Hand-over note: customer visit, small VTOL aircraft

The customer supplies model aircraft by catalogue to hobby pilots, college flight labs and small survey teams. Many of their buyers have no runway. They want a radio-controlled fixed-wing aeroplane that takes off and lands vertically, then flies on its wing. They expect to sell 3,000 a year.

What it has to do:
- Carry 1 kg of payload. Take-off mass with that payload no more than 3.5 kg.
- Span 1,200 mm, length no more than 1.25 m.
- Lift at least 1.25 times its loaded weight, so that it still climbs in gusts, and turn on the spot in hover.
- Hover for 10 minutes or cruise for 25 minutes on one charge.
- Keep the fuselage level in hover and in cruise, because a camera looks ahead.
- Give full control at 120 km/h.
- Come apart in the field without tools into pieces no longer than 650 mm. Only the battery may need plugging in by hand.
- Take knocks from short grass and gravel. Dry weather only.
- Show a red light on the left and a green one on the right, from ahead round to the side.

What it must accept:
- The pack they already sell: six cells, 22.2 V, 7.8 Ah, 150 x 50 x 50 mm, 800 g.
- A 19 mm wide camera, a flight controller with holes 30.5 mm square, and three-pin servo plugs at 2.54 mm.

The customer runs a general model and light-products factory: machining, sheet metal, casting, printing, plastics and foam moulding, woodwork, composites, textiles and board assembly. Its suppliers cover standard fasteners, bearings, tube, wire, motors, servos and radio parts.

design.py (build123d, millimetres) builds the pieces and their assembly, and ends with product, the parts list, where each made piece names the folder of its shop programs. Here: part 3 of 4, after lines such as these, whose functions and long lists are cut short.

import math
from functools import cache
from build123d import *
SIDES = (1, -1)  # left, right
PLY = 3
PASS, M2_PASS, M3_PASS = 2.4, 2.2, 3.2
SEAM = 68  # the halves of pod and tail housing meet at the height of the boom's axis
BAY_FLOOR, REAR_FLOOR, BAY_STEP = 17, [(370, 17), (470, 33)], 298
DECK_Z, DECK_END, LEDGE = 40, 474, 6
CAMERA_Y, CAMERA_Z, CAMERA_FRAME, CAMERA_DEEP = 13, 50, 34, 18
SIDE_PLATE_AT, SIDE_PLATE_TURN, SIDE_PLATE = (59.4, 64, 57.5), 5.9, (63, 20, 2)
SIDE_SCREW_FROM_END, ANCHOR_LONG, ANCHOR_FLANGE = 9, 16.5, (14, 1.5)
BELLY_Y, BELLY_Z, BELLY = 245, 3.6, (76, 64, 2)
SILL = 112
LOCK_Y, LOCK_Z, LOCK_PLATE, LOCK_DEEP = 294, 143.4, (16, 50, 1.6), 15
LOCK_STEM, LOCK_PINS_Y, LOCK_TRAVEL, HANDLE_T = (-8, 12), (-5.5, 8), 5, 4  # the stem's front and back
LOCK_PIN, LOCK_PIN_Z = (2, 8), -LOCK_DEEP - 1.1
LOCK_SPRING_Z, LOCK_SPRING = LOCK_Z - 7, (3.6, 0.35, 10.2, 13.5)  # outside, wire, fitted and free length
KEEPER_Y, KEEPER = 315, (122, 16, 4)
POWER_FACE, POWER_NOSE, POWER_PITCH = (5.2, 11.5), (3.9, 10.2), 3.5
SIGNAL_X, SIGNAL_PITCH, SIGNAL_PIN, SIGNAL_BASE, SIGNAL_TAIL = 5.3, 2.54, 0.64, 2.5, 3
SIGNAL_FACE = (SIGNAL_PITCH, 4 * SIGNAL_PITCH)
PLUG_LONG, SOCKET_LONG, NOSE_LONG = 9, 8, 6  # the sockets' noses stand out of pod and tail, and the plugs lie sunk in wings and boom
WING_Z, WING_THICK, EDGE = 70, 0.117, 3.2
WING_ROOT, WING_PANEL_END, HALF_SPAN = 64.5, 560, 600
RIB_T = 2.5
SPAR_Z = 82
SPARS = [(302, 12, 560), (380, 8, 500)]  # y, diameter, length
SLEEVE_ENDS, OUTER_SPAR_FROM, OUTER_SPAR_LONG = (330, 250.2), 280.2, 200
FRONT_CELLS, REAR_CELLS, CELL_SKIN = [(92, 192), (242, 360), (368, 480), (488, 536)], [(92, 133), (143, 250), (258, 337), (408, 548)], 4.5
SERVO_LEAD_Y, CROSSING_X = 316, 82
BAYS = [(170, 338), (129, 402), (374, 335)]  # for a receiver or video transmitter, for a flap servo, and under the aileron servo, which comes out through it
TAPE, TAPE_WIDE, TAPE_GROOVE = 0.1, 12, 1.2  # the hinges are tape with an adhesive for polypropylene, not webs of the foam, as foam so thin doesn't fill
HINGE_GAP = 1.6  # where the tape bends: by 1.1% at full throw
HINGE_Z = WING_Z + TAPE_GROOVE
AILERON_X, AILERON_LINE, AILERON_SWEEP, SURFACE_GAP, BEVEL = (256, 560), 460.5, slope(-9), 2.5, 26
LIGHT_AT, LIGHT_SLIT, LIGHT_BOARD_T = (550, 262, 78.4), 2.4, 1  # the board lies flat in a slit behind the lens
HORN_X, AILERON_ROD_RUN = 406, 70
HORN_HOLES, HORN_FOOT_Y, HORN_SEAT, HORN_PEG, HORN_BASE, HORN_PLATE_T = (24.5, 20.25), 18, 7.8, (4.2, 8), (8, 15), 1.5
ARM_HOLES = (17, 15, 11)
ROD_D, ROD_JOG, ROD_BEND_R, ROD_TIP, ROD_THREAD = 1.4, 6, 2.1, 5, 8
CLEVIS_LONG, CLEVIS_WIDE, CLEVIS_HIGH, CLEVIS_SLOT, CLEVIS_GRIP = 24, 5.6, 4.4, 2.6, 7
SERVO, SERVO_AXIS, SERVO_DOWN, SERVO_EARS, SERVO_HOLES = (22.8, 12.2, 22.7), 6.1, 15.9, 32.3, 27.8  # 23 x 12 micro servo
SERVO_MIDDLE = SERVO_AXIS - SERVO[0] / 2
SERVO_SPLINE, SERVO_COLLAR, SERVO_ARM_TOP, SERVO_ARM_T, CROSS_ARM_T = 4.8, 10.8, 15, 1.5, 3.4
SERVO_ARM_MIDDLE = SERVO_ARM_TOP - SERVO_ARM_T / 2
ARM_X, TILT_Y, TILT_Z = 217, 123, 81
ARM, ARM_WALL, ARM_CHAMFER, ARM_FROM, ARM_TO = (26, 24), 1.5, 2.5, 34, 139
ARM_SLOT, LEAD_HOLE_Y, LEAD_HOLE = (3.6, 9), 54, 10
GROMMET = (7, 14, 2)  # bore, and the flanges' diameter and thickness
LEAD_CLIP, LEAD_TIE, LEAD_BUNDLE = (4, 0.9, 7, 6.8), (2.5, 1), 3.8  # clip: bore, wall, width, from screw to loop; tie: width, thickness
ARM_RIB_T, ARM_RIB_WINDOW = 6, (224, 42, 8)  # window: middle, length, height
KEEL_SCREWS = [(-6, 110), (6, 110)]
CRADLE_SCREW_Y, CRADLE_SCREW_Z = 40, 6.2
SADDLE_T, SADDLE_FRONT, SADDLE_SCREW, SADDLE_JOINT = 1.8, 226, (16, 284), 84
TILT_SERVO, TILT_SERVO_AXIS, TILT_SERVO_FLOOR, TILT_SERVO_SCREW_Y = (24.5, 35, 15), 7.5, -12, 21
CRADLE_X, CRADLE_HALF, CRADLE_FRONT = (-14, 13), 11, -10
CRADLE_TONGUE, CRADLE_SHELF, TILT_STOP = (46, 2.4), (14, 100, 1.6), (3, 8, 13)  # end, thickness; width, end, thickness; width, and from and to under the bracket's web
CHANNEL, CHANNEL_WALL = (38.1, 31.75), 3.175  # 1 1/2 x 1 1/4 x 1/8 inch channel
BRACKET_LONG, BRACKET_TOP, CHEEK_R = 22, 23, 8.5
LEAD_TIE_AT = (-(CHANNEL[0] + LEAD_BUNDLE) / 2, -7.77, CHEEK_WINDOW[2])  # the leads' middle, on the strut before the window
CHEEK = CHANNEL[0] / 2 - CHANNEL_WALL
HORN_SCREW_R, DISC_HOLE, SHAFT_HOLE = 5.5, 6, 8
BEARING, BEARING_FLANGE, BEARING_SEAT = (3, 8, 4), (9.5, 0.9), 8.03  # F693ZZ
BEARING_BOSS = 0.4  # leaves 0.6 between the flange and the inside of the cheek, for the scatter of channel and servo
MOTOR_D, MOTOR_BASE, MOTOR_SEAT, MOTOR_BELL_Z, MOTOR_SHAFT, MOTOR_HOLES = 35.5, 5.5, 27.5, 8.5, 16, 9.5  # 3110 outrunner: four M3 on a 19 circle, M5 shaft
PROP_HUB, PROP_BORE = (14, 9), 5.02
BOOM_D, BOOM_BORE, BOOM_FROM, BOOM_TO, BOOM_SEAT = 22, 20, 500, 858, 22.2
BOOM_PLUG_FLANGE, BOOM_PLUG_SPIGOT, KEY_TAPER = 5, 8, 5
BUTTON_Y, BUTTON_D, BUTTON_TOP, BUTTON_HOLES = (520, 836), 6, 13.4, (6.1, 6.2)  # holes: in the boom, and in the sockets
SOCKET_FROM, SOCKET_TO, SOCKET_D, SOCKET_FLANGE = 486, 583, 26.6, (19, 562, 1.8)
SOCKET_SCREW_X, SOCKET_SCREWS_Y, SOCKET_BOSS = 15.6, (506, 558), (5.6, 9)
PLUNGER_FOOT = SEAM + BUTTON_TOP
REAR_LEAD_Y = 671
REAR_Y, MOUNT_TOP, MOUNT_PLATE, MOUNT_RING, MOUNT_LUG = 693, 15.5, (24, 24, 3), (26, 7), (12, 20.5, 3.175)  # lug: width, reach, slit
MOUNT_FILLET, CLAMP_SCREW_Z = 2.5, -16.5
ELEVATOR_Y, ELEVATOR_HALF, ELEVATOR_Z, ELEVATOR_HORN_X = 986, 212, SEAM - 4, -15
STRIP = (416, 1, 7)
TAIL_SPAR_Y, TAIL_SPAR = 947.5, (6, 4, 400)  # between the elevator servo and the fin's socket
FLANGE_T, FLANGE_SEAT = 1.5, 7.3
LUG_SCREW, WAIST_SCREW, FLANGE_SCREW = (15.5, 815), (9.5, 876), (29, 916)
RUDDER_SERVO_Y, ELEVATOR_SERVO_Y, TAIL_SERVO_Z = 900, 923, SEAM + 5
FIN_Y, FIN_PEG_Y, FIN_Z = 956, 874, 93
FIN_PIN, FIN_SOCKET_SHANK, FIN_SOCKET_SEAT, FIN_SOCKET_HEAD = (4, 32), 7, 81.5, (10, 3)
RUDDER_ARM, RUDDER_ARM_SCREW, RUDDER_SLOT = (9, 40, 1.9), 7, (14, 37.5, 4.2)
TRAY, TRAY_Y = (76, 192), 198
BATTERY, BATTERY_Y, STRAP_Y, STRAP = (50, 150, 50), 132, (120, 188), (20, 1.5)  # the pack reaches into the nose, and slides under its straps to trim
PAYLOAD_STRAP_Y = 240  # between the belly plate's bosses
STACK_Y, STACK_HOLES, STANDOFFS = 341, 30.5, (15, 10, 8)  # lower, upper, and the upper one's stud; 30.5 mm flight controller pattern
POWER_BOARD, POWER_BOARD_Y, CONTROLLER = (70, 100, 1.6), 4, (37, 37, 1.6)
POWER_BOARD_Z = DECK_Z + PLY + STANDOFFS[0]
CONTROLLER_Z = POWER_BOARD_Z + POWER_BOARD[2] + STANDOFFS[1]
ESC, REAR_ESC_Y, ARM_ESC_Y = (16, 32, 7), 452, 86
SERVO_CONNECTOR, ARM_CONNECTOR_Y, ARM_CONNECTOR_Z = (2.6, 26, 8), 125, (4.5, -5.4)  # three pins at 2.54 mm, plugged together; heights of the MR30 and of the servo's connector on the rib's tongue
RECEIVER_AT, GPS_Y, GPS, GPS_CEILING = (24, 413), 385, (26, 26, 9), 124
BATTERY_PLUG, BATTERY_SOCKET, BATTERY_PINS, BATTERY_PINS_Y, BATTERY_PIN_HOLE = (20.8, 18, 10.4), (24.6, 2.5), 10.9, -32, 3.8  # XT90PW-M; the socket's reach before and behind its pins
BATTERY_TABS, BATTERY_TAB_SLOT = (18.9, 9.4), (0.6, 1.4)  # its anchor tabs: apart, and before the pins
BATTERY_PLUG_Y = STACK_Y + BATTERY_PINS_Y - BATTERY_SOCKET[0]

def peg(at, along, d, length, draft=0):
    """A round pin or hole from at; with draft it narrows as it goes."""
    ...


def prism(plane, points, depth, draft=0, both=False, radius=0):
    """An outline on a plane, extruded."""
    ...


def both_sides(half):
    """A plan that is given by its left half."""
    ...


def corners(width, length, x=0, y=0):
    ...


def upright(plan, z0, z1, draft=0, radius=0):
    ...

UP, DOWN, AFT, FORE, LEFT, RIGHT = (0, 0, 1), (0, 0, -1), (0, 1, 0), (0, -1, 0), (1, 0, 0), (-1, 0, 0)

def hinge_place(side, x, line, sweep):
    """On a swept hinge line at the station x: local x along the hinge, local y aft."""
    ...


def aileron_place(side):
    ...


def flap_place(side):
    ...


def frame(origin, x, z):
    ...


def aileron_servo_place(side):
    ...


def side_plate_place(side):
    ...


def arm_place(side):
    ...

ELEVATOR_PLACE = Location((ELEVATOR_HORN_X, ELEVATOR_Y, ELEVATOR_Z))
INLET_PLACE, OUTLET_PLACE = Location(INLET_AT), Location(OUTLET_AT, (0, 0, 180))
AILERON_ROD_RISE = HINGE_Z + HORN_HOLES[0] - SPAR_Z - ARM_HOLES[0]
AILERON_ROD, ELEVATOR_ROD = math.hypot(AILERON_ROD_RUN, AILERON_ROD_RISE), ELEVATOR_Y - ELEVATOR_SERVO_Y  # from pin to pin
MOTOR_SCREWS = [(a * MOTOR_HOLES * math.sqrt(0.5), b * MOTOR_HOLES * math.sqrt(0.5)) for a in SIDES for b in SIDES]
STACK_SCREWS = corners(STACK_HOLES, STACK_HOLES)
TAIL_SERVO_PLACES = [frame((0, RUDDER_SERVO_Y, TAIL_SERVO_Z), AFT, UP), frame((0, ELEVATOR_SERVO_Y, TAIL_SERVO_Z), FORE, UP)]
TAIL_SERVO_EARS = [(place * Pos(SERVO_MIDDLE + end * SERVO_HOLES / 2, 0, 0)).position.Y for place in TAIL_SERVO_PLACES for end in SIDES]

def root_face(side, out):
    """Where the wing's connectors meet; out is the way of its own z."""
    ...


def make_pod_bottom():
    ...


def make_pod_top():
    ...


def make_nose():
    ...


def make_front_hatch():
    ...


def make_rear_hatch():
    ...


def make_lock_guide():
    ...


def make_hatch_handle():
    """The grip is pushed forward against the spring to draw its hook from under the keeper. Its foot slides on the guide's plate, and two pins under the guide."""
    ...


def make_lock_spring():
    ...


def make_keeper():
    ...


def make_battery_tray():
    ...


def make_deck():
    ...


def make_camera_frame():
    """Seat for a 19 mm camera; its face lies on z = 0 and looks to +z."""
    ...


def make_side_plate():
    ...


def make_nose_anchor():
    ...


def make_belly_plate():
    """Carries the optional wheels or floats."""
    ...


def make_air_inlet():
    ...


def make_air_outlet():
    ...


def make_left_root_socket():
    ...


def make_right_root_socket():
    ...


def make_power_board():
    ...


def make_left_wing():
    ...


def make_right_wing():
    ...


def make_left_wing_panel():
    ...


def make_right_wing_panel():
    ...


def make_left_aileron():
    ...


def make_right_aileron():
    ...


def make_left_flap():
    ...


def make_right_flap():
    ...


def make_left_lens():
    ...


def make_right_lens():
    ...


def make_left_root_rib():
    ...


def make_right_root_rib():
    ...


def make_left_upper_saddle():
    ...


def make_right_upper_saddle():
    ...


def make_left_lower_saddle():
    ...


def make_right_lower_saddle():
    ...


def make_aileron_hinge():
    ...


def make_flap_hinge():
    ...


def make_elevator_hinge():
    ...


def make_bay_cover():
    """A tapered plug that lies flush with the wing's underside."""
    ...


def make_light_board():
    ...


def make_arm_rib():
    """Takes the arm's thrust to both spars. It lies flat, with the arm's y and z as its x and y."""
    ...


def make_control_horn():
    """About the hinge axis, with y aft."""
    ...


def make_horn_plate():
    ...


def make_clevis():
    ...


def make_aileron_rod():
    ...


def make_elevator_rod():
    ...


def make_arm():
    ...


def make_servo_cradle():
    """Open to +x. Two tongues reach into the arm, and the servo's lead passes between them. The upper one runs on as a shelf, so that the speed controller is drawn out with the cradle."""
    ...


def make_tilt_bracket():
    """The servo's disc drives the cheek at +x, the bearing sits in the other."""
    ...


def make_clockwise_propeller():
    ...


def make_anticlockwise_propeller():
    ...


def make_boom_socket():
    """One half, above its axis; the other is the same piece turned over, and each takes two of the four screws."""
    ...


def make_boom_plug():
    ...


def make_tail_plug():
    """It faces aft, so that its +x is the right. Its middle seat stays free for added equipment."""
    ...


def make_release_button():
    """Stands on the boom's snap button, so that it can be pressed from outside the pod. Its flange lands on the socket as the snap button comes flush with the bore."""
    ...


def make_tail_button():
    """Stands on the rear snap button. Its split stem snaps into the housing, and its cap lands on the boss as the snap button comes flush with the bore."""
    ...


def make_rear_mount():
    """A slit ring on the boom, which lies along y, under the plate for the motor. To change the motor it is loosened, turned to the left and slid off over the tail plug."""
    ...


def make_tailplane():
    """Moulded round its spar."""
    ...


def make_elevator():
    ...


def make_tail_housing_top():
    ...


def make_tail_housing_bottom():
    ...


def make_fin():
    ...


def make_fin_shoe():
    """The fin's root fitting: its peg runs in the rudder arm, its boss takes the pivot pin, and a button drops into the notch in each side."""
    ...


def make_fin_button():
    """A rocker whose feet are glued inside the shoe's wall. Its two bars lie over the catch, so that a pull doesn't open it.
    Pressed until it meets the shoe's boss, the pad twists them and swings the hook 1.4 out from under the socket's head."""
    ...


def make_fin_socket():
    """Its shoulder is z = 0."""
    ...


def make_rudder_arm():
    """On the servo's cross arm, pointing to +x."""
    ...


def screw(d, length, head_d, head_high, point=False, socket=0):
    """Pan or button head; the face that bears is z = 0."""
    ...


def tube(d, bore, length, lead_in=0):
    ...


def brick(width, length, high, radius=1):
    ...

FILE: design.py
def make_boom():
    with BuildPart() as boom:
        add(peg((0, BOOM_FROM + BOOM_PLUG_FLANGE, 0), AFT, BOOM_D, BOOM_TO - BOOM_FROM - 2 * BOOM_PLUG_FLANGE))
        add(peg((0, BOOM_FROM, 0), AFT, BOOM_BORE, BOOM_TO - BOOM_FROM), mode=Mode.SUBTRACT)
        add([peg((0, y, 0), UP, BUTTON_HOLES[0], 20) for y in BUTTON_Y], mode=Mode.SUBTRACT)
        add(peg((0, REAR_LEAD_Y, 0), UP, LEAD_HOLE, 20), mode=Mode.SUBTRACT)  # for the rear motor's leads
    return boom.part


def make_snap_button():
    """The leaf lies along -x in the boom."""
    width, thick, length = 8, 0.5, 42
    seat = math.sqrt(BOOM_BORE ** 2 - width ** 2) / 2 - 0.02
    z = seat - thick / 2
    with BuildPart() as button:
        with BuildSketch(Plane.XZ):
            with BuildLine():
                FilletPolyline((5, z), (-5, z), (5 - length, 2.4), (5 - length, -2.4), (-5, -z), (5, -z), radius=1.8)
            trace(line_width=thick)
        extrude(amount=width / 2, both=True)
        add(peg((0, 0, z), UP, BUTTON_D, BUTTON_TOP - z))
        fillet(button.edges().group_by(Axis.Z)[-1], 0.8)
    return button.part


def make_arm_grommet():
    """The wall's outer face is z = 0."""
    bore, d, thick = GROMMET
    with BuildPart() as grommet:
        add([peg((0, 0, 0), UP, d, thick), peg((0, 0, -ARM_WALL), DOWN, d, thick)])
        fillet(grommet.edges(), 0.4 * thick)
        add(peg((0, 0, 0), DOWN, LEAD_HOLE, ARM_WALL))
        add(peg((0, 0, thick), DOWN, bore, 10), mode=Mode.SUBTRACT)
    return grommet.part


def make_boom_grommet():
    """As it lies bent round the boom, whose axis is y."""
    bore, d, thick = GROMMET
    ring = lambda outside, inside: peg((0, -d, 0), AFT, outside, 2 * d) - peg((0, -d, 0), AFT, inside, 2 * d)
    with BuildPart() as grommet:
        add(ring(BOOM_D + 2 * thick, BOOM_BORE - 2 * thick) & peg((0, 0, 0), UP, d, BOOM_D))
        add(ring(BOOM_D, BOOM_BORE) - peg((0, 0, 0), UP, LEAD_HOLE, BOOM_D), mode=Mode.SUBTRACT)
        add(peg((0, 0, 0), UP, bore, BOOM_D), mode=Mode.SUBTRACT)
    return grommet.part


def make_fin_pin():
    """Its grooved half stands above z = 0."""
    d, length = FIN_PIN
    with BuildPart() as pin:
        add([peg((0, 0, 0), UP, d + 0.04, length / 2), peg((0, 0, 0), DOWN, d - 0.02, length / 2)])
        chamfer(pin.edges().group_by(Axis.Z)[0], 0.5)
    return pin.part


def power_nose(play=0):
    """Two cut corners key it."""
    half, end = POWER_NOSE[0] / 2 + play, POWER_NOSE[1] / 2 + play
    return both_sides([(half, -end), (half, end - 1.2), (half - 1.2, end)])


def make_plug():
    """MR30 with pins; the faces meet at z = 0."""
    with BuildPart() as plug:
        add(upright(corners(*POWER_FACE), 0, -PLUG_LONG, radius=0.6))
        add(upright(power_nose(0.1), 0, -NOSE_LONG - 0.2), mode=Mode.SUBTRACT)
        add([peg((0, k * POWER_PITCH, -PLUG_LONG), UP, 2, PLUG_LONG - 1.5) for k in (-1, 0, 1)])
    return plug.part


def make_socket():
    with BuildPart() as socket:
        add(upright(power_nose(), 0, -NOSE_LONG))
        chamfer(socket.edges().group_by(Axis.Z)[0], 0.4)
        add(upright(corners(*POWER_FACE), 0, SOCKET_LONG, radius=0.6))
        add([peg((0, k * POWER_PITCH, 0), DOWN, 2.05, NOSE_LONG) for k in (-1, 0, 1)], mode=Mode.SUBTRACT)
    return socket.part


def make_signal_plug():
    with BuildPart() as plug:
        add(upright(corners(*SIGNAL_FACE), -NOSE_LONG, -NOSE_LONG - SIGNAL_BASE))
        with BuildSketch(), GridLocations(0, SIGNAL_PITCH, 1, 4):
            Rectangle(SIGNAL_PIN, SIGNAL_PIN)
        extrude(amount=-NOSE_LONG - SIGNAL_BASE - SIGNAL_TAIL)
    return plug.part


def make_signal_socket():
    with BuildPart() as socket:
        add(upright(corners(*SIGNAL_FACE), -NOSE_LONG, SOCKET_LONG))
        with BuildSketch(Plane.XY.offset(-NOSE_LONG)), GridLocations(0, SIGNAL_PITCH, 1, 4):
            Rectangle(SIGNAL_PIN + 0.3, SIGNAL_PIN + 0.3)
        extrude(amount=NOSE_LONG + 0.5, mode=Mode.SUBTRACT)
    return socket.part


def make_lead_clip():
    """It lies on z = 0 with the screw's hole at the origin, and its loop runs along x."""
    bore, wall, width, reach = LEAD_CLIP
    with BuildPart() as clip:
        with BuildSketch(Plane.YZ):
            Polygon((-reach, 0), (width / 2, 0), (width / 2, 2 * wall), (-reach, 2 * wall), align=None)
            with Locations((-reach, bore / 2 + wall)):
                Circle(bore / 2 + wall)
                Circle(bore / 2, mode=Mode.SUBTRACT)
        extrude(amount=width / 2, both=True)
        add(peg((0, 0, 0), UP, M3_PASS, 2 * wall), mode=Mode.SUBTRACT)
    return clip.part


def make_lead_tie():
    """About the tilt axis, drawn tight through the bearing cheek's window and round the motor's leads."""
    (width, thick), (x, y, z) = LEAD_TIE, LEAD_TIE_AT
    long, wide = CHANNEL_WALL + LEAD_BUNDLE, 5.3
    with BuildPart() as tie:
        with BuildSketch(Plane.XY.offset(z)), Locations((x + CHANNEL_WALL / 2, y)):
            RectangleRounded(long + 2 * thick, wide + 2 * thick, thick)
            Rectangle(long, wide, mode=Mode.SUBTRACT)
        extrude(amount=width / 2, both=True)
        add(upright(corners(4, 3.4, x, y - wide / 2 - 2), z - 2.2, z + 2.2, radius=0.6))
    return tie.part


def make_motor_base():
    with BuildPart() as base:
        with BuildSketch():
            Circle(13.5)
            with PolarLocations(14.5, 4):
                Circle(4.5, mode=Mode.SUBTRACT)
        extrude(amount=MOTOR_BASE)
        add(peg((0, 0, MOTOR_BASE), UP, 12, MOTOR_SEAT - 10))  # holds the two ball bearings
        add(peg((0, 0, 0), UP, 5.1, MOTOR_SEAT), mode=Mode.SUBTRACT)
        add([peg((x, y, 0), UP, 3, MOTOR_BASE) for x, y in MOTOR_SCREWS], mode=Mode.SUBTRACT)
    return base.part


def make_motor_windings():
    with BuildPart() as stator:
        add([peg((0, 0, MOTOR_BELL_Z + 1.5), UP, 31, 10), peg((0, 0, MOTOR_BELL_Z - 1), UP, 28, 15)])
        add(peg((0, 0, 0), UP, 12, MOTOR_SEAT), mode=Mode.SUBTRACT)
        with PolarLocations(13, 12):
            Box(9, 1.2, 2 * MOTOR_SEAT, mode=Mode.SUBTRACT)
    return stator.part


def make_motor_bell():
    top = MOTOR_SEAT - 2
    with BuildPart() as bell:
        with BuildSketch(Plane.XZ):
            Polygon((0, 0.5), (2.5, 0.5), (2.5, top - 2), (15.75, top - 2), (15.75, MOTOR_BELL_Z), (MOTOR_D / 2, MOTOR_BELL_Z), (MOTOR_D / 2, top - 2), (MOTOR_D / 2 - 2, top), (7, top), (7, MOTOR_SEAT),
                    (2.5, MOTOR_SEAT), (2.5, MOTOR_SEAT + MOTOR_SHAFT - 0.5), (2, MOTOR_SEAT + MOTOR_SHAFT), (0, MOTOR_SEAT + MOTOR_SHAFT), align=None)
        revolve(axis=Axis.Z)
        with BuildSketch(Plane.XY.offset(top - 2)):
            with PolarLocations(11.3, 6):
                RectangleRounded(6.5, 7, 2)
        extrude(amount=2, mode=Mode.SUBTRACT)
    return bell.part


def make_prop_nut():
    with BuildPart() as nut:
        with BuildSketch():
            RegularPolygon(4, 6, major_radius=False)
        extrude(amount=4.7)
        add(peg((0, 0, 4.7), UP, 7.5, 1.5, 20))
        add(peg((0, 0, 0), UP, 5, 7), mode=Mode.SUBTRACT)
    return nut.part


def make_servo_case():
    """The ears' underside is z = 0 and the output lies on the z axis."""
    length, width, high = SERVO
    with BuildPart() as case:
        add(upright(corners(length, width, SERVO_MIDDLE), -SERVO_DOWN, high - SERVO_DOWN, radius=0.6))
        with BuildSketch():
            with Locations((SERVO_MIDDLE, 0)):
                RectangleRounded(SERVO_EARS, width, 1)
                with GridLocations(SERVO_HOLES, 0, 2, 1):
                    Circle(1.05, mode=Mode.SUBTRACT)
        extrude(amount=2.5)
        add([peg((0, 0, 0), UP, 11.6, SERVO_COLLAR), peg((-6.6, 0, 0), UP, 5.6, SERVO_COLLAR)])
        add(peg((0, 0, SERVO_COLLAR), DOWN, SERVO_SPLINE + 0.1, 6), mode=Mode.SUBTRACT)
    return case.part


def make_servo_output():
    with BuildPart() as output:
        add(peg((0, 0, SERVO_COLLAR - 5.95), UP, SERVO_SPLINE, 8.95))
    return output.part


def servo_arm(outline, holes, hole_d, thick):
    with BuildPart() as arm:
        add(peg((0, 0, SERVO_COLLAR + 0.5), UP, 7.2, SERVO_ARM_TOP - SERVO_COLLAR - 0.5))
        add(upright(outline, SERVO_ARM_TOP - thick, SERVO_ARM_TOP, radius=1.5))
        add(peg((0, 0, SERVO_COLLAR), UP, SERVO_SPLINE, 3), mode=Mode.SUBTRACT)
        add([peg((x, 0, 0), UP, hole_d, 20) for x in holes], mode=Mode.SUBTRACT)
        add(peg((0, 0, SERVO_ARM_TOP), UP, 3.6, 1))  # its screw
    return arm.part


def make_servo_arm():
    return servo_arm([(0, -3), (ARM_HOLES[0] + 2.2, -2), (ARM_HOLES[0] + 2.2, 2), (0, 3)], ARM_HOLES, ROD_D + 0.2, SERVO_ARM_T)


def make_servo_cross_arm():
    return servo_arm(corners(2 * RUDDER_ARM_SCREW + 5, 6), (RUDDER_ARM_SCREW, -RUDDER_ARM_SCREW), 2, CROSS_ARM_T)  # M2


def make_tilt_servo_case():
    top = TILT_SERVO_FLOOR + TILT_SERVO[0]
    with BuildPart() as case:
        add(prism(Plane.YZ.offset(TILT_SERVO_FLOOR), corners(*TILT_SERVO[1:], TILT_SERVO[1] / 2 - TILT_SERVO_AXIS), TILT_SERVO[0], radius=1))
        add(peg((top, 0, 0), RIGHT, 6.1, 6), mode=Mode.SUBTRACT)
        add([peg((TILT_SERVO_FLOOR, y, 0), LEFT, 3, 6.5) for y in (0, TILT_SERVO_SCREW_Y)], mode=Mode.SUBTRACT)
    return case.part


def make_tilt_servo_disc():
    """The splined output with its aluminium disc."""
    top = TILT_SERVO_FLOOR + TILT_SERVO[0]
    with BuildPart() as disc:
        add([peg((top - 5.95, 0, 0), LEFT, 6, 7), peg((CHEEK, 0, 0), RIGHT, 16, CHEEK - CRADLE_X[1] - 0.2)])
        add([peg((CHEEK, way * HORN_SCREW_R, 0), RIGHT, 2, 4) for way in SIDES], mode=Mode.SUBTRACT)
    return disc.part


def make_bearing_inner_ring():
    return tube(4.8, BEARING[0], BEARING[2])


def make_bearing_outer_ring():
    with BuildPart() as ring:
        add([peg((0, 0, 0), UP, BEARING[1], BEARING[2]), peg((0, 0, 0), UP, *BEARING_FLANGE)])
        chamfer(ring.edges().group_by(Axis.Z)[-1], 0.15)
        add([peg((0, 0, 0), UP, 4.86, BEARING[2]), peg((0, 0, 0), UP, 6.8, 0.3), peg((0, 0, BEARING[2]), DOWN, 6.8, 0.3)], mode=Mode.SUBTRACT)
    return ring.part


def standoff(high, stud):
    with BuildPart() as post:
        with BuildSketch():
            RegularPolygon(2.75, 6, major_radius=False)
        extrude(amount=high)
        add(peg((0, 0, high), DOWN, 3, 7 if stud else high), mode=Mode.SUBTRACT)
        if stud:
            add(peg((0, 0, 0), DOWN, 3, stud))
    return post.part


def make_flight_controller():
    with BuildPart() as board:
        add(brick(*CONTROLLER, 3))
        add([peg((x, y, 0), UP, 3.2, 2) for x, y in STACK_SCREWS], mode=Mode.SUBTRACT)
        add(upright(corners(10, 10), CONTROLLER[2], 3.2))
        for side in SIDES:  # sockets for the looms
            add([upright(corners(5, 21, side * 16), CONTROLLER[2], 6), upright(corners(21, 5, 0, side * 16), CONTROLLER[2], 6)])
    return board.part


def make_battery_socket():
    """About the middle of the stack, on the power board's upper face."""
    (width, _, high), (before, behind) = BATTERY_PLUG, BATTERY_SOCKET
    with BuildPart() as socket:
        add(upright(corners(width, before + behind, 0, BATTERY_PINS_Y + (behind - before) / 2), 0, high, radius=1))
        for side in SIDES:
            add(peg((side * BATTERY_PINS / 2, BATTERY_PINS_Y, 0), DOWN, BATTERY_PIN_HOLE - 0.3, 3))
            add(upright(corners(0.3, 0.9, side * BATTERY_TABS[0] / 2, BATTERY_PINS_Y - BATTERY_TABS[1]), 0, -2.5))
    return socket.part


def strap_loop(high):
    """Round the tray and what lies on it; high is the height of the load."""
    low = -PLY
    with BuildPart() as strap:
        with BuildSketch(Plane.XZ):
            with Locations((0, (low + high) / 2)):
                RectangleRounded(BATTERY[0] + 2 * STRAP[1], high - low + 2 * STRAP[1], STRAP[1])
                Rectangle(BATTERY[0], high - low, mode=Mode.SUBTRACT)
        extrude(amount=STRAP[0] / 2, both=True)
    return strap.part


def make_strap():
    return strap_loop(BATTERY[2])


def make_payload_strap():
    """As it lies closed on the empty tray."""
    return strap_loop(0)


# ---------------------------------------------------------------- where the copies stand

def on(at, out):
    """For a screw or a round piece whose own z points along out."""
    return Plane(at, z_dir=out).location


def rod_place(side, at):
    """Along an aileron's pushrod; at lies in the hinge's coordinates."""
    return aileron_place(side) * frame(at, (side, 0, 0), (0, -side * AILERON_ROD_RISE, side * AILERON_ROD_RUN))


def tongue_place(side, size, z):
    """For a connector on the inboard face of the arm rib's tongue."""
    return arm_place(side) * Pos(-side * (ARM_RIB_T + size[0]) / 2, ARM_CONNECTOR_Y, z - size[2] / 2)


ARM_PLACES = [arm_place(side) for side in SIDES]
MOTOR_PLACES = [place * Pos(0, 0, BRACKET_TOP) for place in ARM_PLACES] + [Pos(0, REAR_Y, SEAM + MOUNT_TOP)]
HORN_PLACES = [aileron_place(side) for side in SIDES] + [ELEVATOR_PLACE]
SERVO_PLACES = [aileron_servo_place(side) for side in SIDES] + TAIL_SERVO_PLACES[::-1]  # ailerons, elevator, rudder
SERVO_ARM_PLACES = [aileron_servo_place(side) * Rot(0, 0, -90 * side) for side in SIDES] + [SERVO_PLACES[2] * Rot(0, 0, -90)]
ROD_PLACES = [rod_place(side, (-side * ROD_JOG / 2, -AILERON_ROD_RUN, SPAR_Z - HINGE_Z + ARM_HOLES[0])) for side in SIDES] + [frame((-ARM_HOLES[1], ELEVATOR_SERVO_Y, TAIL_SERVO_Z + SERVO_ARM_MIDDLE), DOWN, LEFT)]
CLEVIS_PLACES = [rod_place(side, (0, 0, HORN_HOLES[0])) for side in SIDES] + [ELEVATOR_PLACE * frame((0, 0, HORN_HOLES[1]), RIGHT, DOWN)]
RUDDER_ARM_PLACE = frame((0, RUDDER_SERVO_Y, TAIL_SERVO_Z), FORE, UP)
PLUG_PLACES = [root_face(side, (-side, 0, 0)) for side in SIDES] + [frame((0, BOOM_FROM, SEAM), LEFT, FORE), frame((0, BOOM_TO, SEAM), RIGHT, AFT)]  # wings, pod end and tail end of the boom
SIGNAL_PLACES = [place * Pos(side * SIGNAL_X, 0, 0) for place in PLUG_PLACES for side in SIDES]
BEARING_PLACES = [place * on((CRADLE_X[0] - BEARING_BOSS, 0, 0), RIGHT) for place in ARM_PLACES]
LEAD_CLIP_PLACES = [place * frame((CRADLE_X[0], TILT_SERVO_SCREW_Y, 0), FORE, RIGHT) for place in ARM_PLACES]
LIGHT_PLACES = [frame((side * LIGHT_AT[0], LIGHT_AT[1], LIGHT_AT[2] - side * LIGHT_SLIT / 2), (side, 0, 0), (0, 0, side)) for side in SIDES]
ARM_CONNECTOR = (POWER_FACE[0], PLUG_LONG + SOCKET_LONG, POWER_FACE[1])
ARM_CONNECTOR_PLACES = [tongue_place(side, ARM_CONNECTOR, ARM_CONNECTOR_Z[0]) for side in SIDES]

CONNECTOR_PLACES = [tongue_place(side, SERVO_CONNECTOR, ARM_CONNECTOR_Z[1]) for side in SIDES]  # tilt servos, then ailerons
CONNECTOR_PLACES += [frame((side * BAYS[0][0], SERVO_LEAD_Y, WING_Z + CELL_SKIN + 0.03), FORE, UP) for side in SIDES]
STACK_PLACES = [Pos(x, STACK_Y + y, 0) for x, y in STACK_SCREWS]
DECK_TOP, BOARD_TOP, BATTERY_Z = DECK_Z + PLY, POWER_BOARD_Z + POWER_BOARD[2], BAY_FLOOR + PLY
ARM_ESC_Z = ARM[1] / 2 - ARM_WALL - 0.03 - CRADLE_SHELF[2] - ESC[2]

if __name__ == "__main__":
    foam = {"Pod bottom": make_pod_bottom(), "Pod top": make_pod_top(), "Nose": make_nose(), "Front hatch": make_front_hatch(), "Rear hatch": make_rear_hatch(),
            "Left wing": make_left_wing(), "Right wing": make_right_wing(), "Left wing panel": make_left_wing_panel(), "Right wing panel": make_right_wing_panel(),
            "Left aileron": make_left_aileron(), "Right aileron": make_right_aileron(), "Left flap": make_left_flap(), "Right flap": make_right_flap(),
            "Tailplane": make_tailplane(), "Elevator": make_elevator(), "Fin": make_fin()}
    side_plate, nose_anchor, boom_socket, snap_button, lock_pin = make_side_plate(), make_nose_anchor(), make_boom_socket(), make_snap_button(), tube(LOCK_PIN[0], 0, LOCK_PIN[1])
    aileron_hinge, flap_hinge, bay_cover, light_board = make_aileron_hinge(), make_flap_hinge(), make_bay_cover(), make_light_board()
    control_horn, horn_plate, clevis, aileron_rod, fin_button = make_control_horn(), make_horn_plate(), make_clevis(), make_aileron_rod(), make_fin_button()
    arm, servo_cradle, tilt_bracket, clockwise_propeller = make_arm(), make_servo_cradle(), make_tilt_bracket(), make_clockwise_propeller()
    motor_base, motor_windings, motor_bell, prop_nut = make_motor_base(), make_motor_windings(), make_motor_bell(), make_prop_nut()
    servo_case, servo_output, control_arm = make_servo_case(), make_servo_output(), make_servo_arm()
    tilt_case, tilt_disc, inner_ring, outer_ring = make_tilt_servo_case(), make_tilt_servo_disc(), make_bearing_inner_ring(), make_bearing_outer_ring()
    plug, socket, strap, speed_controller = make_plug(), make_socket(), make_strap(), brick(*ESC)
    signal_plug, signal_socket, servo_connector, arm_connector = make_signal_plug(), make_signal_socket(), brick(*SERVO_CONNECTOR, 0.3), brick(*ARM_CONNECTOR, 0.6)
    arm_rib, arm_grommet, lead_clip, lead_tie = make_arm_rib(), make_arm_grommet(), make_lead_clip(), make_lead_tie()
    main_sleeve, rear_sleeve = (tube(d + 2, d + 0.1, end - WING_ROOT + RIB_T, 0.3) for (_, d, _), end in zip(SPARS, SLEEVE_ENDS))
    main_spar, rear_spar = (tube(d, d - 2, length, 0.4) for _, d, length in SPARS)
    outer_spar, tail_spar = tube(SPARS[0][1], SPARS[0][1] - 2, OUTER_SPAR_LONG, 0.4), tube(*TAIL_SPAR)
    lower_standoff, upper_standoff = standoff(STANDOFFS[0], 0), standoff(*STANDOFFS[1:])
    m3x8, m3x10, m3x12 = (screw(3, length, 5.7, 1.65, socket=2) for length in (8, 10, 12))
    m2x5, m2x6, m2x8 = (screw(2, length, 4, 1.6) for length in (5, 6, 8))
    tapping_short, tapping_long = (screw(2.2, length, 4.2, 1.8, point=True) for length in (6.5, 9.5))
    horn_screw, servo_screw = (screw(2, length, 3.8, 1.65, point=True) for length in (6, 8))

    assembly = Compound(children=[
        Location() * foam["Pod bottom"],  # Pod bottom-1
        Location() * foam["Pod top"],  # Pod top-1
        Location() * foam["Nose"],  # Nose-1
        Location() * foam["Front hatch"],  # Front hatch-1
        Location() * foam["Rear hatch"],  # Rear hatch-1
        Pos(0, LOCK_Y, LOCK_Z) * make_lock_guide(),  # Lock guide-1
        Pos(0, LOCK_Y, LOCK_Z) * make_hatch_handle(),  # Hatch handle-1
        on((0, LOCK_Y + LOCK_STEM[0], LOCK_SPRING_Z), FORE) * make_lock_spring(),  # Lock spring-1
        *[on((-LOCK_PIN[1] / 2, LOCK_Y + y, LOCK_Z + LOCK_PIN_Z), LEFT) * lock_pin for y in LOCK_PINS_Y],  # Lock pin
        Pos(0, KEEPER_Y, SILL - KEEPER[2]) * make_keeper(),  # Keeper-1
        frame((0, CAMERA_Y, CAMERA_Z), LEFT, FORE) * make_camera_frame(),  # Camera frame-1
        INLET_PLACE * make_air_inlet(),  # Air inlet-1
        OUTLET_PLACE * make_air_outlet(),  # Air outlet-1
        *[side_plate_place(side) * side_plate for side in SIDES],  # Side plate
        *[side_plate_place(side) * Pos(0, 0, -SIDE_PLATE[2] - ANCHOR_LONG) * nose_anchor for side in SIDES],  # Nose anchor
        *[side_plate_place(side) * Pos(0, 0, -0.8) * tapping_short for side in SIDES],  # Nose screw
        Pos(0, BELLY_Y, BELLY_Z) * make_belly_plate(),  # Belly plate-1
        Location() * make_left_root_socket(),  # Left root socket-1
        Location() * make_right_root_socket(),  # Right root socket-1
        *[Location((0, 0, SEAM), (0, turn, 0)) * boom_socket for turn in (0, 180)],  # Boom socket
        *[on((-way * SOCKET_SCREW_X, y, SEAM + way * SOCKET_FLANGE[2]), (0, 0, way)) * tapping_long for way in SIDES for y in SOCKET_SCREWS_Y],  # Socket screw
        Pos(0, BUTTON_Y[0], PLUNGER_FOOT) * make_release_button(),  # Release button-1
        Pos(0, TRAY_Y, BAY_FLOOR) * make_battery_tray(),  # Battery tray-1
        Pos(0, BATTERY_Y, BATTERY_Z) * brick(*BATTERY, 3),  # Battery-1
        *[Pos(0, y, BATTERY_Z) * strap for y in STRAP_Y],  # Battery strap
        Pos(0, PAYLOAD_STRAP_Y, BATTERY_Z) * make_payload_strap(),  # Payload strap-1
        Pos(0, 0, DECK_Z) * make_deck(),  # Deck-1
        *[place * Pos(0, 0, DECK_TOP) * lower_standoff for place in STACK_PLACES],  # Lower standoff
        *[place * Pos(0, 0, BOARD_TOP) * upper_standoff for place in STACK_PLACES],  # Upper standoff
        *[place * on((0, 0, DECK_Z), DOWN) * m3x10 for place in STACK_PLACES],  # Deck screw
        *[place * Pos(0, 0, CONTROLLER_Z + CONTROLLER[2]) * m3x8 for place in STACK_PLACES],  # Controller screw
        Pos(0, STACK_Y, POWER_BOARD_Z) * make_power_board(),  # Power board-1
        Pos(0, STACK_Y, BOARD_TOP) * make_battery_socket(),  # Battery socket-1
        Pos(0, BATTERY_PLUG_Y - BATTERY_PLUG[1] / 2, BOARD_TOP) * brick(*BATTERY_PLUG),  # Battery plug-1
        Pos(0, STACK_Y, CONTROLLER_Z) * make_flight_controller(),  # Flight controller-1
        Pos(*RECEIVER_AT, DECK_TOP) * brick(14, 24, 6),  # Radio receiver-1
        Pos(0, GPS_Y, GPS_CEILING - GPS[2]) * brick(*GPS, 2),  # Satellite receiver-1
        *[place * speed_controller for place in [*(p * Pos(0, ARM_ESC_Y, ARM_ESC_Z) for p in ARM_PLACES), Pos(0, REAR_ESC_Y, DECK_TOP)]],  # Speed controller
        *[place * plug for place in PLUG_PLACES[:3]],  # Plug
        *[place * socket for place in PLUG_PLACES[:3]],  # Socket
        *[place * signal_plug for place in SIGNAL_PLACES],  # Signal plug
        *[place * signal_socket for place in SIGNAL_PLACES],  # Signal socket
        on((-SPARS[0][2] / 2, SPARS[0][0], SPAR_Z), LEFT) * main_spar,  # Main spar-1
        on((-SPARS[1][2] / 2, SPARS[1][0], SPAR_Z), LEFT) * rear_spar,  # Rear spar-1
        Location() * foam["Left wing"],  # Left wing-1
        Location() * foam["Right wing"],  # Right wing-1
        Location() * foam["Left wing panel"],  # Left wing panel-1
        Location() * foam["Right wing panel"],  # Right wing panel-1
        Location() * foam["Left aileron"],  # Left aileron-1
        Location() * foam["Right aileron"],  # Right aileron-1
        Location() * foam["Left flap"],  # Left flap-1
        Location() * foam["Right flap"],  # Right flap-1
        Location() * make_left_root_rib(),  # Left root rib-1
        Location() * make_right_root_rib(),  # Right root rib-1
        Location() * make_left_lens(),  # Left lens-1
        Location() * make_right_lens(),  # Right lens-1
        Location() * make_left_upper_saddle(),  # Left upper saddle-1
        Location() * make_right_upper_saddle(),  # Right upper saddle-1
        Location() * make_left_lower_saddle(),  # Left lower saddle-1
        Location() * make_right_lower_saddle(),  # Right lower saddle-1
        *[on((side * (WING_ROOT - RIB_T), SPARS[0][0], SPAR_Z), (side, 0, 0)) * main_sleeve for side in SIDES],  # Main sleeve
        *[on((side * (WING_ROOT - RIB_T), SPARS[1][0], SPAR_Z), (side, 0, 0)) * rear_sleeve for side in SIDES],  # Rear sleeve
        *[on((side * OUTER_SPAR_FROM, SPARS[0][0], SPAR_Z), (side, 0, 0)) * outer_spar for side in SIDES],  # Outer spar
        *[place * frame((-ARM_RIB_T / 2, 0, 0), AFT, LEFT) * arm_rib for place in ARM_PLACES],  # Arm rib
        *[place * light_board for place in LIGHT_PLACES],  # Light board
        *[Pos(side * x, y, WING_Z) * bay_cover for side in SIDES for x, y in BAYS],  # Bay cover
        *[hinge_place(side, sum(AILERON_X) / 2, AILERON_LINE, AILERON_SWEEP) * Pos(0, 0, -TAPE) * aileron_hinge for side in SIDES],  # Aileron hinge
        *[flap_place(side) * Pos(0, 0, -TAPE) * flap_hinge for side in SIDES],  # Flap hinge
        *[place * servo_case for place in SERVO_PLACES],  # Servo
        *[place * servo_output for place in SERVO_PLACES],  # Servo output
        *[place * control_arm for place in SERVO_ARM_PLACES],  # Servo arm
        *[place * aileron_rod for place in ROD_PLACES[:2]],  # Aileron rod
        ROD_PLACES[2] * make_elevator_rod(),  # Elevator rod-1
        *[place * clevis for place in CLEVIS_PLACES],  # Clevis
        *[place * on((-CLEVIS_WIDE / 2, 0, 0), RIGHT) * m2x8 for place in CLEVIS_PLACES],  # Clevis pin
        *[place * control_horn for place in HORN_PLACES],  # Control horn
        *[place * Pos(0, HORN_FOOT_Y, -TAPE_GROOVE) * horn_plate for place in HORN_PLACES],  # Horn plate
        *[place * on((0, HORN_FOOT_Y, 0.5 - TAPE_GROOVE), DOWN) * horn_screw for place in HORN_PLACES],  # Horn screw
        *[place * arm for place in ARM_PLACES],  # Arm
        *[place * on((-ARM[0] / 2, LEAD_HOLE_Y, 0), RIGHT) * arm_grommet for place in ARM_PLACES],  # Arm grommet
        *[place * lead_clip for place in LEAD_CLIP_PLACES],  # Lead clip
        *[place * lead_tie for place in ARM_PLACES],  # Lead tie
        *[place * arm_connector for place in ARM_CONNECTOR_PLACES],  # Arm connector
        *[place * servo_connector for place in CONNECTOR_PLACES],  # Servo connector
        *[place * servo_cradle for place in ARM_PLACES],  # Servo cradle
        *[place * tilt_case for place in ARM_PLACES],  # Tilt servo
        *[place * tilt_disc for place in ARM_PLACES],  # Tilt servo disc
        *[place * tilt_bracket for place in ARM_PLACES],  # Tilt bracket
        *[place * inner_ring for place in BEARING_PLACES],  # Bearing inner ring
        *[place * outer_ring for place in BEARING_PLACES],  # Bearing outer ring
        *[place * Pos(0, 0, BEARING[2]) * m3x12 for place in BEARING_PLACES],  # Pivot screw
        *[place * Pos(0, 0, 2 * LEAD_CLIP[1]) * m3x8 for place in LEAD_CLIP_PLACES],  # Tilt servo screw
        *[place * on((CHANNEL[0] / 2, way * HORN_SCREW_R, 0), LEFT) * m2x6 for place in ARM_PLACES for way in SIDES],  # Disc screw
        *[place * on((end * ARM[0] / 2, CRADLE_SCREW_Y, way * CRADLE_SCREW_Z), (end, 0, 0)) * tapping_short for place in ARM_PLACES for end in SIDES for way in SIDES],  # Cradle screw
        *[place * on((x, y, -ARM[1] / 2 - SADDLE_T), DOWN) * tapping_short for place in ARM_PLACES for x, y in KEEL_SCREWS],  # Keel screw
        *[on((side * ARM_X + way * SADDLE_SCREW[0], SADDLE_SCREW[1], SADDLE_JOINT - 2), DOWN) * tapping_long for side in SIDES for way in SIDES],  # Saddle screw
        *[place * motor_base for place in MOTOR_PLACES],  # Motor base
        *[place * motor_windings for place in MOTOR_PLACES],  # Motor windings
        *[place * motor_bell for place in MOTOR_PLACES],  # Motor bell
        *[place * on((x, y, -t), DOWN) * m3x8 for place, t in zip(MOTOR_PLACES, (CHANNEL_WALL, CHANNEL_WALL, MOUNT_PLATE[2])) for x, y in MOTOR_SCREWS],  # Motor screw
        *[place * Pos(0, 0, MOTOR_SEAT) * clockwise_propeller for place in MOTOR_PLACES[::2]],  # Clockwise propeller
        MOTOR_PLACES[1] * Pos(0, 0, MOTOR_SEAT) * make_anticlockwise_propeller(),  # Anticlockwise propeller-1
        *[place * Pos(0, 0, MOTOR_SEAT + PROP_HUB[1]) * prop_nut for place in MOTOR_PLACES],  # Propeller nut
        Pos(0, 0, SEAM) * make_boom(),  # Boom-1
        Pos(0, REAR_LEAD_Y, SEAM) * make_boom_grommet(),  # Boom grommet-1
        PLUG_PLACES[2] * make_boom_plug(),  # Boom plug-1
        PLUG_PLACES[3] * make_tail_plug(),  # Tail plug-1
        *[frame((0, y, SEAM), way, UP) * snap_button for y, way in zip(BUTTON_Y, (FORE, AFT))],  # Snap button
        Pos(0, REAR_Y, SEAM) * make_rear_mount(),  # Rear mount-1
        on((MOUNT_LUG[0] / 2, REAR_Y, SEAM + CLAMP_SCREW_Z), LEFT) * m3x12,  # Clamp screw-1
        Location() * make_tail_housing_top(),  # Tail housing top-1
        Location() * make_tail_housing_bottom(),  # Tail housing bottom-1
        Pos(0, BUTTON_Y[1], PLUNGER_FOOT) * make_tail_button(),  # Tail button-1
        *[on((side * x, y, SEAM - deep), DOWN) * tapping_long for (x, y), deep in ((LUG_SCREW, 4), (WAIST_SCREW, 4), (FLANGE_SCREW, FLANGE_SEAT + 2)) for side in SIDES],  # Housing screw
        *[Pos(0, y, TAIL_SERVO_Z + 2.5) * servo_screw for y in TAIL_SERVO_EARS],  # Servo screw
        Location() * foam["Tailplane"],  # Tailplane-1
        on((-TAIL_SPAR[2] / 2, TAIL_SPAR_Y, SEAM), LEFT) * tail_spar,  # Tail spar-1
        Pos(0, ELEVATOR_Y - HINGE_GAP / 2 - STRIP[1] / 2, ELEVATOR_Z) * brick(*STRIP, 0.1),  # Tail strip-1
        Location() * foam["Elevator"],  # Elevator-1
        Pos(0, ELEVATOR_Y, ELEVATOR_Z - TAPE) * make_elevator_hinge(),  # Elevator hinge-1
        RUDDER_ARM_PLACE * make_servo_cross_arm(),  # Servo cross arm-1
        RUDDER_ARM_PLACE * Pos(0, 0, SERVO_ARM_TOP) * make_rudder_arm(),  # Rudder arm-1
        *[RUDDER_ARM_PLACE * Pos(way * RUDDER_ARM_SCREW, 0, SERVO_ARM_TOP + RUDDER_ARM[2]) * m2x5 for way in SIDES],  # Rudder arm screw
        Pos(0, FIN_Y, FIN_SOCKET_SEAT) * make_fin_socket(),  # Fin socket-1
        Location() * foam["Fin"],  # Fin-1
        Location() * make_fin_shoe(),  # Fin shoe-1
        Pos(0, FIN_Y, FIN_Z) * make_fin_pin(),  # Fin pin-1
        *[frame((0, FIN_Y, 0), (side, 0, 0), UP) * fin_button for side in SIDES],  # Fin button
    ])

    BLACK, GREY, CARBON = "#202123 plastic", "#414244 plastic", "#26272a plastic"
    HANDS = ("Left", "Right")

    def made(material, finish, *names, **words):
        return {name: {"folder": name.lower().replace(" ", "_"), "material": material, "finish": finish, **words} for name in names}

    def pair(*names):
        return [f"{hand} {name}" for name in names for hand in HANDS]

    def bought(what, material, finish, grams, *threads):
        return {"bought": what, "material": material, "finish": finish, "grams": round(grams, 2), **({"threads": list(threads)} if threads else {})}

    def carbon(what, shape):
        return bought(what, "carbon fibre", CARBON, shape.volume * 1.55e-3)

    def thread(d, pitch, start, end, male=False):
        return {"male": male, "d": d, "pitch": pitch, "from": start, "to": end}

    def fasteners(what, *names):
        return {name: {"bought": what, "finish": "blackened steel"} for name in names}

    def copies(name, first, count=1):
        return [f"{name}-{n}" for n in range(first, first + count)]

    def connectors(half, n):
        """The plugs or the sockets at the nth of PLUG_PLACES; the tail takes no motor's current."""
        return copies(half.capitalize(), n, int(n < 4)) + copies(f"Signal {half}", 2 * n - 1, 2)

    def point(place, *at):
        return [round(v, 4) for v in (place * Pos(*at)).position] if at else [round(v, 4) for v in place.position]

    def direction(place, way):
        return [round(v, 6) for v in (place * Pos(*way)).position - place.position]

    def hinge(name, on_body, at, axis, moves=None, **words):
        return {"name": name, "type": "hinge", "on": on_body, "moves": moves or name, "at": at, "axis": axis, **words}

    def put(names, way=None, travel=60, **words):
        return {"put": [names] if isinstance(names, str) else names, **({"from": list(way), "travel": travel} if way else {}), **words}

    def cable(d, finish, *points):
        """Points are (x, y, z) on the frame, or (body, x, y, z)."""
        spots = [Vector(p[-3:]) for p in points]
        ways = [((spot - spots[k - 1]).normalized() if k else Vector()) + ((spots[k + 1] - spot).normalized() if k + 1 < len(spots) else Vector()) for k, spot in enumerate(spots)]
        return {"d": d, "finish": finish, "through": [[p[0] if len(p) == 4 else "frame", list(spot), list(way.normalized())] for p, spot, way in zip(points, spots, ways)]}

    CORES = ("#5a3a22 plastic", "#c0281e plastic", "#e07a1e plastic")  # minus, plus and signal

    def ribbon(*points, cores=CORES):
        """A flat lead of 26 AWG cores side by side."""
        return [cable(0.9, core, *[(x, y, z + 0.9 * (k - 1)) for x, y, z in points]) for k, core in enumerate(cores)]

    MOTOR = "brushless outrunner motor 3110, 580 KV, 25 V 25 A, shaft 5"
    CONTROL_SERVO = "digital micro servo 23 x 12, metal gears, 6 V, 0.35 N m"
    TILT_DRIVE = "digital servo 35 x 15, aluminium case without ears, metal gears, 6 V, 1.5 N m"
    FLANGED_BEARING = "flanged ball bearing F693ZZ, 3 x 8 x 4, shielded"
    XT90 = "XT90 connector pair 90 A: XT90PW-M for the board, and anti-spark XT90-S"
    PROPELLERS = ("Clockwise propeller-1", "Anticlockwise propeller-1", "Clockwise propeller-2")
    ROTORS = ("left rotor", "right rotor", "rear rotor")
    BUTTONS = ("Release button", "Tail button")
    RODS = ("Aileron rod-1", "Aileron rod-2", "Elevator rod-1")

    pieces = {
        **made("foam", GREY, *foam, "Bay cover"),
        **made("ASA", "#37383a plastic", "Camera frame", "Air inlet", "Air outlet", "Side plate", "Nose anchor", "Belly plate", "Lock guide", "Hatch handle", "Release button"),
        **made("PA6-GF30", "#303133 plastic", *pair("root socket", "root rib", "upper saddle", "lower saddle"), "Boom socket", "Boom plug", "Tail plug", "Tail housing top", "Tail housing bottom", "Fin shoe"),
        **made("PA6-GF30", BLACK, "Servo cradle", "Clockwise propeller", "Anticlockwise propeller"),
        **made("PA6-GF30", BLACK, "Fin button", flexible=True),
        **made("PA6", BLACK, "Control horn", "Horn plate"),
        **made("acetal (POM)", BLACK, "Tail button", flexible=True),
        **made("PA6", BLACK, "Clevis", threads=[thread(2, 0.4, [CLEVIS_SLOT / 2, 0, 0], [CLEVIS_WIDE / 2 + 2.4, 0, 0]), thread(1.6, 0.35, [0, -CLEVIS_LONG, 0], [0, CLEVIS_GRIP + 1 - CLEVIS_LONG, 0])]),
        **made("PC", "#d0202a plastic", "Left lens"),
        **made("PC", "#25b043 plastic", "Right lens"),
        **made("PET", GREY, "Aileron hinge", "Flap hinge", "Elevator hinge", flexible=True),
        **made("plywood", "birch", "Deck", "Battery tray", "Keeper", "Arm rib"),
        **made("aluminium 6063-T6", "black anodised", "Arm", "Tilt bracket"),
        **made("aluminium 6061-T6", "black anodised", "Rear mount", threads=[thread(3, 0.5, [-MOUNT_LUG[2] / 2, 0, CLAMP_SCREW_Z], [-MOUNT_LUG[0] / 2, 0, CLAMP_SCREW_Z])]),
        **made("aluminium 6061-T6", "red anodised", "Fin socket"),
        **made("aluminium 5052-H32", "red anodised", "Rudder arm"),
        **{name: made("stainless steel 304", "stainless steel", name, threads=[thread(1.6, 0.35, [ROD_JOG / 2, end, 0], [ROD_JOG / 2, end - ROD_THREAD, 0], True)])[name]
           for name, end in (("Aileron rod", AILERON_ROD - CLEVIS_LONG + CLEVIS_GRIP), ("Elevator rod", ELEVATOR_ROD - CLEVIS_LONG + CLEVIS_GRIP))},
        **made("stainless steel 304", "stainless steel", "Lock spring"),
        **made("FR4", "green", "Power board", "Light board"),
        "Boom": bought("carbon tube 22 x 20 x 348, cut and drilled", "carbon fibre", CARBON, 36),
        "Main spar": carbon("carbon tube 12 x 10 x 560", main_spar),
        "Rear spar": carbon("carbon tube 8 x 6 x 500", rear_spar),
        "Outer spar": carbon("carbon tube 12 x 10 x 200", outer_spar),
        "Main sleeve": carbon("carbon tube 14 x 12.1 x 268", main_sleeve),
        "Rear sleeve": carbon("carbon tube 10 x 8.1 x 188", rear_sleeve),
        "Tail spar": carbon("carbon tube 6 x 4 x 400", tail_spar),
        "Tail strip": bought("carbon strip 7 x 1 x 416", "carbon fibre", CARBON, 4.5),
        "Snap button": {**bought("tube snap button 6 mm, single, flat head, for 22 x 20 tube", "spring steel", "blackened steel", 4), "flexible": True},
        "Motor base": bought(MOTOR, "aluminium 7075", "black anodised", 13, *[thread(3, 0.5, [x, y, 0], [x, y, MOTOR_BASE]) for x, y in MOTOR_SCREWS]),
        "Motor windings": bought(MOTOR, "copper on silicon steel", "copper", 34),
        "Motor bell": bought(MOTOR, "aluminium and steel", "#3a3b3e paint", 35, thread(5, 0.8, [0, 0, MOTOR_SEAT + 6], [0, 0, MOTOR_SEAT + MOTOR_SHAFT], True)),
        "Servo": bought(CONTROL_SERVO, "pa6, glass-filled", BLACK, 12.5),
        "Servo output": bought(CONTROL_SERVO, "brass", "brass", 0.7),
        "Servo arm": bought(CONTROL_SERVO, "pom", "white plastic", 0.4),
        "Servo cross arm": bought(CONTROL_SERVO, "aluminium", "black anodised", 1,
                                  *[thread(2, 0.4, [way * RUDDER_ARM_SCREW, 0, SERVO_ARM_TOP], [way * RUDDER_ARM_SCREW, 0, SERVO_ARM_TOP - CROSS_ARM_T]) for way in SIDES]),
        "Tilt servo": bought(TILT_DRIVE, "aluminium", "black anodised", 36, *[thread(3, 0.5, [TILT_SERVO_FLOOR, y, 0], [TILT_SERVO_FLOOR + 6.5, y, 0]) for y in (0, TILT_SERVO_SCREW_Y)]),
        "Tilt servo disc": bought(TILT_DRIVE, "aluminium", "black anodised", 3, *[thread(2, 0.4, [CHEEK, way * HORN_SCREW_R, 0], [CRADLE_X[1] + 0.2, way * HORN_SCREW_R, 0]) for way in SIDES]),
        "Bearing inner ring": bought(FLANGED_BEARING, "bearing steel 100Cr6", "steel", 0.3),
        "Bearing outer ring": bought(FLANGED_BEARING, "bearing steel 100Cr6", "steel", 0.7),
        "Speed controller": bought("brushless speed controller 35 A, 6 cells, 16 x 32 x 7", "FR4 in heat-shrink sleeve", BLACK, 12),
        "Flight controller": bought("F405 flight controller 5 V with gyro, accelerometer and barometer", "FR4", "#1c2f6b plastic", 9),
        "Satellite receiver": bought("satellite receiver with compass, 5 V", "FR4 and ceramic", "#b9a583 plastic", 14),
        "Radio receiver": bought("radio control receiver 2.4 GHz, 5 V", "FR4 in heat-shrink sleeve", BLACK, 4),
        "Battery": bought("lithium polymer pack, 6 cells, 22.2 V 7800 mAh, 10 C, with balance lead", "lithium polymer", "#2a4c8f plastic", 800),
        "Battery strap": bought("hook and loop strap 20 x 300, rubber-faced", "fabric", "black fabric", 4),
        "Payload strap": bought("hook and loop strap 20 x 300, rubber-faced", "fabric", "black fabric", 4),
        "Battery socket": bought(XT90, "nylon and brass", "#e2b417 plastic", 7.5),
        "Battery plug": bought(XT90, "nylon and brass", "#e2b417 plastic", 7.5),
        "Plug": bought("MR30-M plug, 3 pins, 30 A", "nylon and brass", "#e2b417 plastic", 1.2),
        "Socket": bought("MR30-F socket, 3 contacts, 30 A", "nylon and brass", "#e2b417 plastic", 1.4),
        "Signal plug": bought("pin header 1 x 4 at 2.54 mm, 3 A", "nylon and brass", BLACK, 0.25),
        "Signal socket": bought("crimp socket housing 1 x 4 at 2.54 mm with contacts, 3 A", "nylon and brass", BLACK, 0.6),
        "Arm connector": bought("MR30 plug and socket, 3 pins, keyed, 30 A", "nylon and brass", "#e2b417 plastic", 2.6),
        "Lead clip": bought("P-clip for a 4 mm bundle, 7 wide, for M3", "PA6", BLACK, 0.2),
        "Lead tie": {**bought("tie 2.5 x 100, nylon, cut short", "PA6", BLACK, 0.15), "flexible": True},
        "Servo connector": bought("servo plug and socket, 3 pins at 2.54 mm, keyed, 3 A", "nylon and brass", BLACK, 0.9),
        "Arm grommet": {**bought("rubber grommet for a 10 mm hole, 10 x 7, 1.5 mm panel", "rubber", "black rubber", 0.68), "flexible": True},
        "Boom grommet": {**bought("rubber grommet for a 10 mm hole, 10 x 7, 1 mm panel", "rubber", "black rubber", 0.65), "flexible": True},
        "Lower standoff": bought("hexagon standoff M3 x 15, female-female, nylon", "PA6", BLACK, 0.35, thread(3, 0.5, [0, 0, 0], [0, 0, STANDOFFS[0]])),
        "Upper standoff": bought("hexagon standoff M3 x 10 with a stud of 8, nylon", "PA6", BLACK, 0.35, thread(3, 0.5, [0, 0, STANDOFFS[1]], [0, 0, STANDOFFS[1] - 7]), thread(3, 0.5, [0, 0, 0], [0, 0, -STANDOFFS[2]], True)),
        "Lock pin": bought("centre-grooved pin ISO 8742, 2 x 8", "steel", "steel", 0.2),
        "Fin pin": bought("half-length grooved pin ISO 8745, 4 x 32", "steel", "steel", 3.1),
        **fasteners("ISO7040 M5", "Propeller nut"),
        # Every machine screw that goes into metal is set with medium threadlocker. The clamp screw is drawn up to 0.3 N m.
        **fasteners("ISO7380 M3x8", "Motor screw", "Controller screw", "Tilt servo screw"),
        **fasteners("ISO7380 M3x10", "Deck screw"),
        **fasteners("ISO7380 M3x12", "Pivot screw", "Clamp screw"),
        **fasteners("ISO7045 M2x5", "Rudder arm screw"),
        **fasteners("ISO7045 M2x6", "Disc screw"),
        **fasteners("ISO7045 M2x8", "Clevis pin"),
        **fasteners("TAPPING 2x6", "Horn screw"),
        **fasteners("TAPPING 2x8", "Servo screw"),
        **fasteners("TAPPING 2.2x6.5", "Cradle screw", "Nose screw", "Keel screw"),
        **fasteners("TAPPING 2.2x9.5", "Saddle screw", "Housing screw", "Socket screw"),
    }

    bodies = {"frame": [],
              "hatch": ["Front hatch-1", "Lock guide-1", "Lock spring-1"],
              "hatch lock": ["Hatch handle-1", *copies("Lock pin", 1, 2)],
              "release button": ["Release button-1"],
              "tail button": ["Tail button-1"],
              "elevator": ["Elevator-1", "Control horn-3", "Horn plate-3", "Horn screw-3"],
              "elevator servo": ["Servo output-3", "Servo arm-3"],
              "elevator rod": ["Elevator rod-1", "Clevis-3", "Clevis pin-3"],
              "rudder servo": ["Servo output-4", "Servo cross arm-1", "Rudder arm-1", *copies("Rudder arm screw", 1, 2)],
              "fin": ["Fin-1", "Fin shoe-1", "Fin pin-1", *copies("Fin button", 1, 2)],
              **{rotor: [f"Motor bell-{n}", prop, f"Propeller nut-{n}"] for n, (rotor, prop) in enumerate(zip(ROTORS, PROPELLERS), 1)}}

    glued = [("Pod bottom-1", other) for other in ("Pod top-1", "Deck-1", "Battery tray-1", "Belly plate-1", "Boom socket-2", "Side plate-1", "Side plate-2")]
    glued += [("Pod top-1", other) for other in ("Keeper-1", "Air outlet-1", "Boom socket-1", "Left root socket-1", "Right root socket-1")]
    glued += [("Nose-1", other) for other in ("Camera frame-1", "Air inlet-1", "Nose anchor-1", "Nose anchor-2")]
    glued += [("Front hatch-1", "Lock guide-1"), ("Rear hatch-1", "Satellite receiver-1"), ("Deck-1", "Radio receiver-1"), ("Deck-1", "Speed controller-3"), ("Boom socket-1", "Boom socket-2"),
              ("Boom-1", "Boom plug-1"), ("Boom-1", "Tail plug-1"), ("Tail housing top-1", "Fin socket-1"),
              ("Tailplane-1", "Tail strip-1"), ("Tailplane-1", "Elevator hinge-1"), ("Elevator-1", "Elevator hinge-1"), ("Fin-1", "Fin shoe-1"), ("Fin shoe-1", "Fin button-1"), ("Fin shoe-1", "Fin button-2")]
    for n, holders in enumerate([*[(f"{hand} root rib-1", f"{hand} root socket-1") for hand in HANDS], ("Boom plug-1", "Boom socket-2"), ("Tail plug-1", "Tail housing bottom-1")], 1):
        glued += [(holder, name) for holder, half in zip(holders, ("plug", "socket")) for name in connectors(half, n)]
    joins = [["Power board-1", "Battery socket-1", "solder"], ["Fin pin-1", "Fin shoe-1", "press"], ["Rear mount-1", "Boom-1", "clamp"], ["Rear hatch-1", "Pod top-1", "rests"],
             *[[name, "Hatch handle-1", "press"] for name in copies("Lock pin", 1, 2)], ["Tailplane-1", "Tail spar-1", "overmould"],
             ["Snap button-1", "Boom-1", "snap"], ["Snap button-2", "Boom-1", "snap"], ["Snap button-1", "Boom socket-1", "snap"], ["Snap button-2", "Tail housing top-1", "snap"],
             *[[name, "Battery-1", "tie"] for name in copies("Battery strap", 1, 2)], ["Payload strap-1", "Battery tray-1", "tie"]]
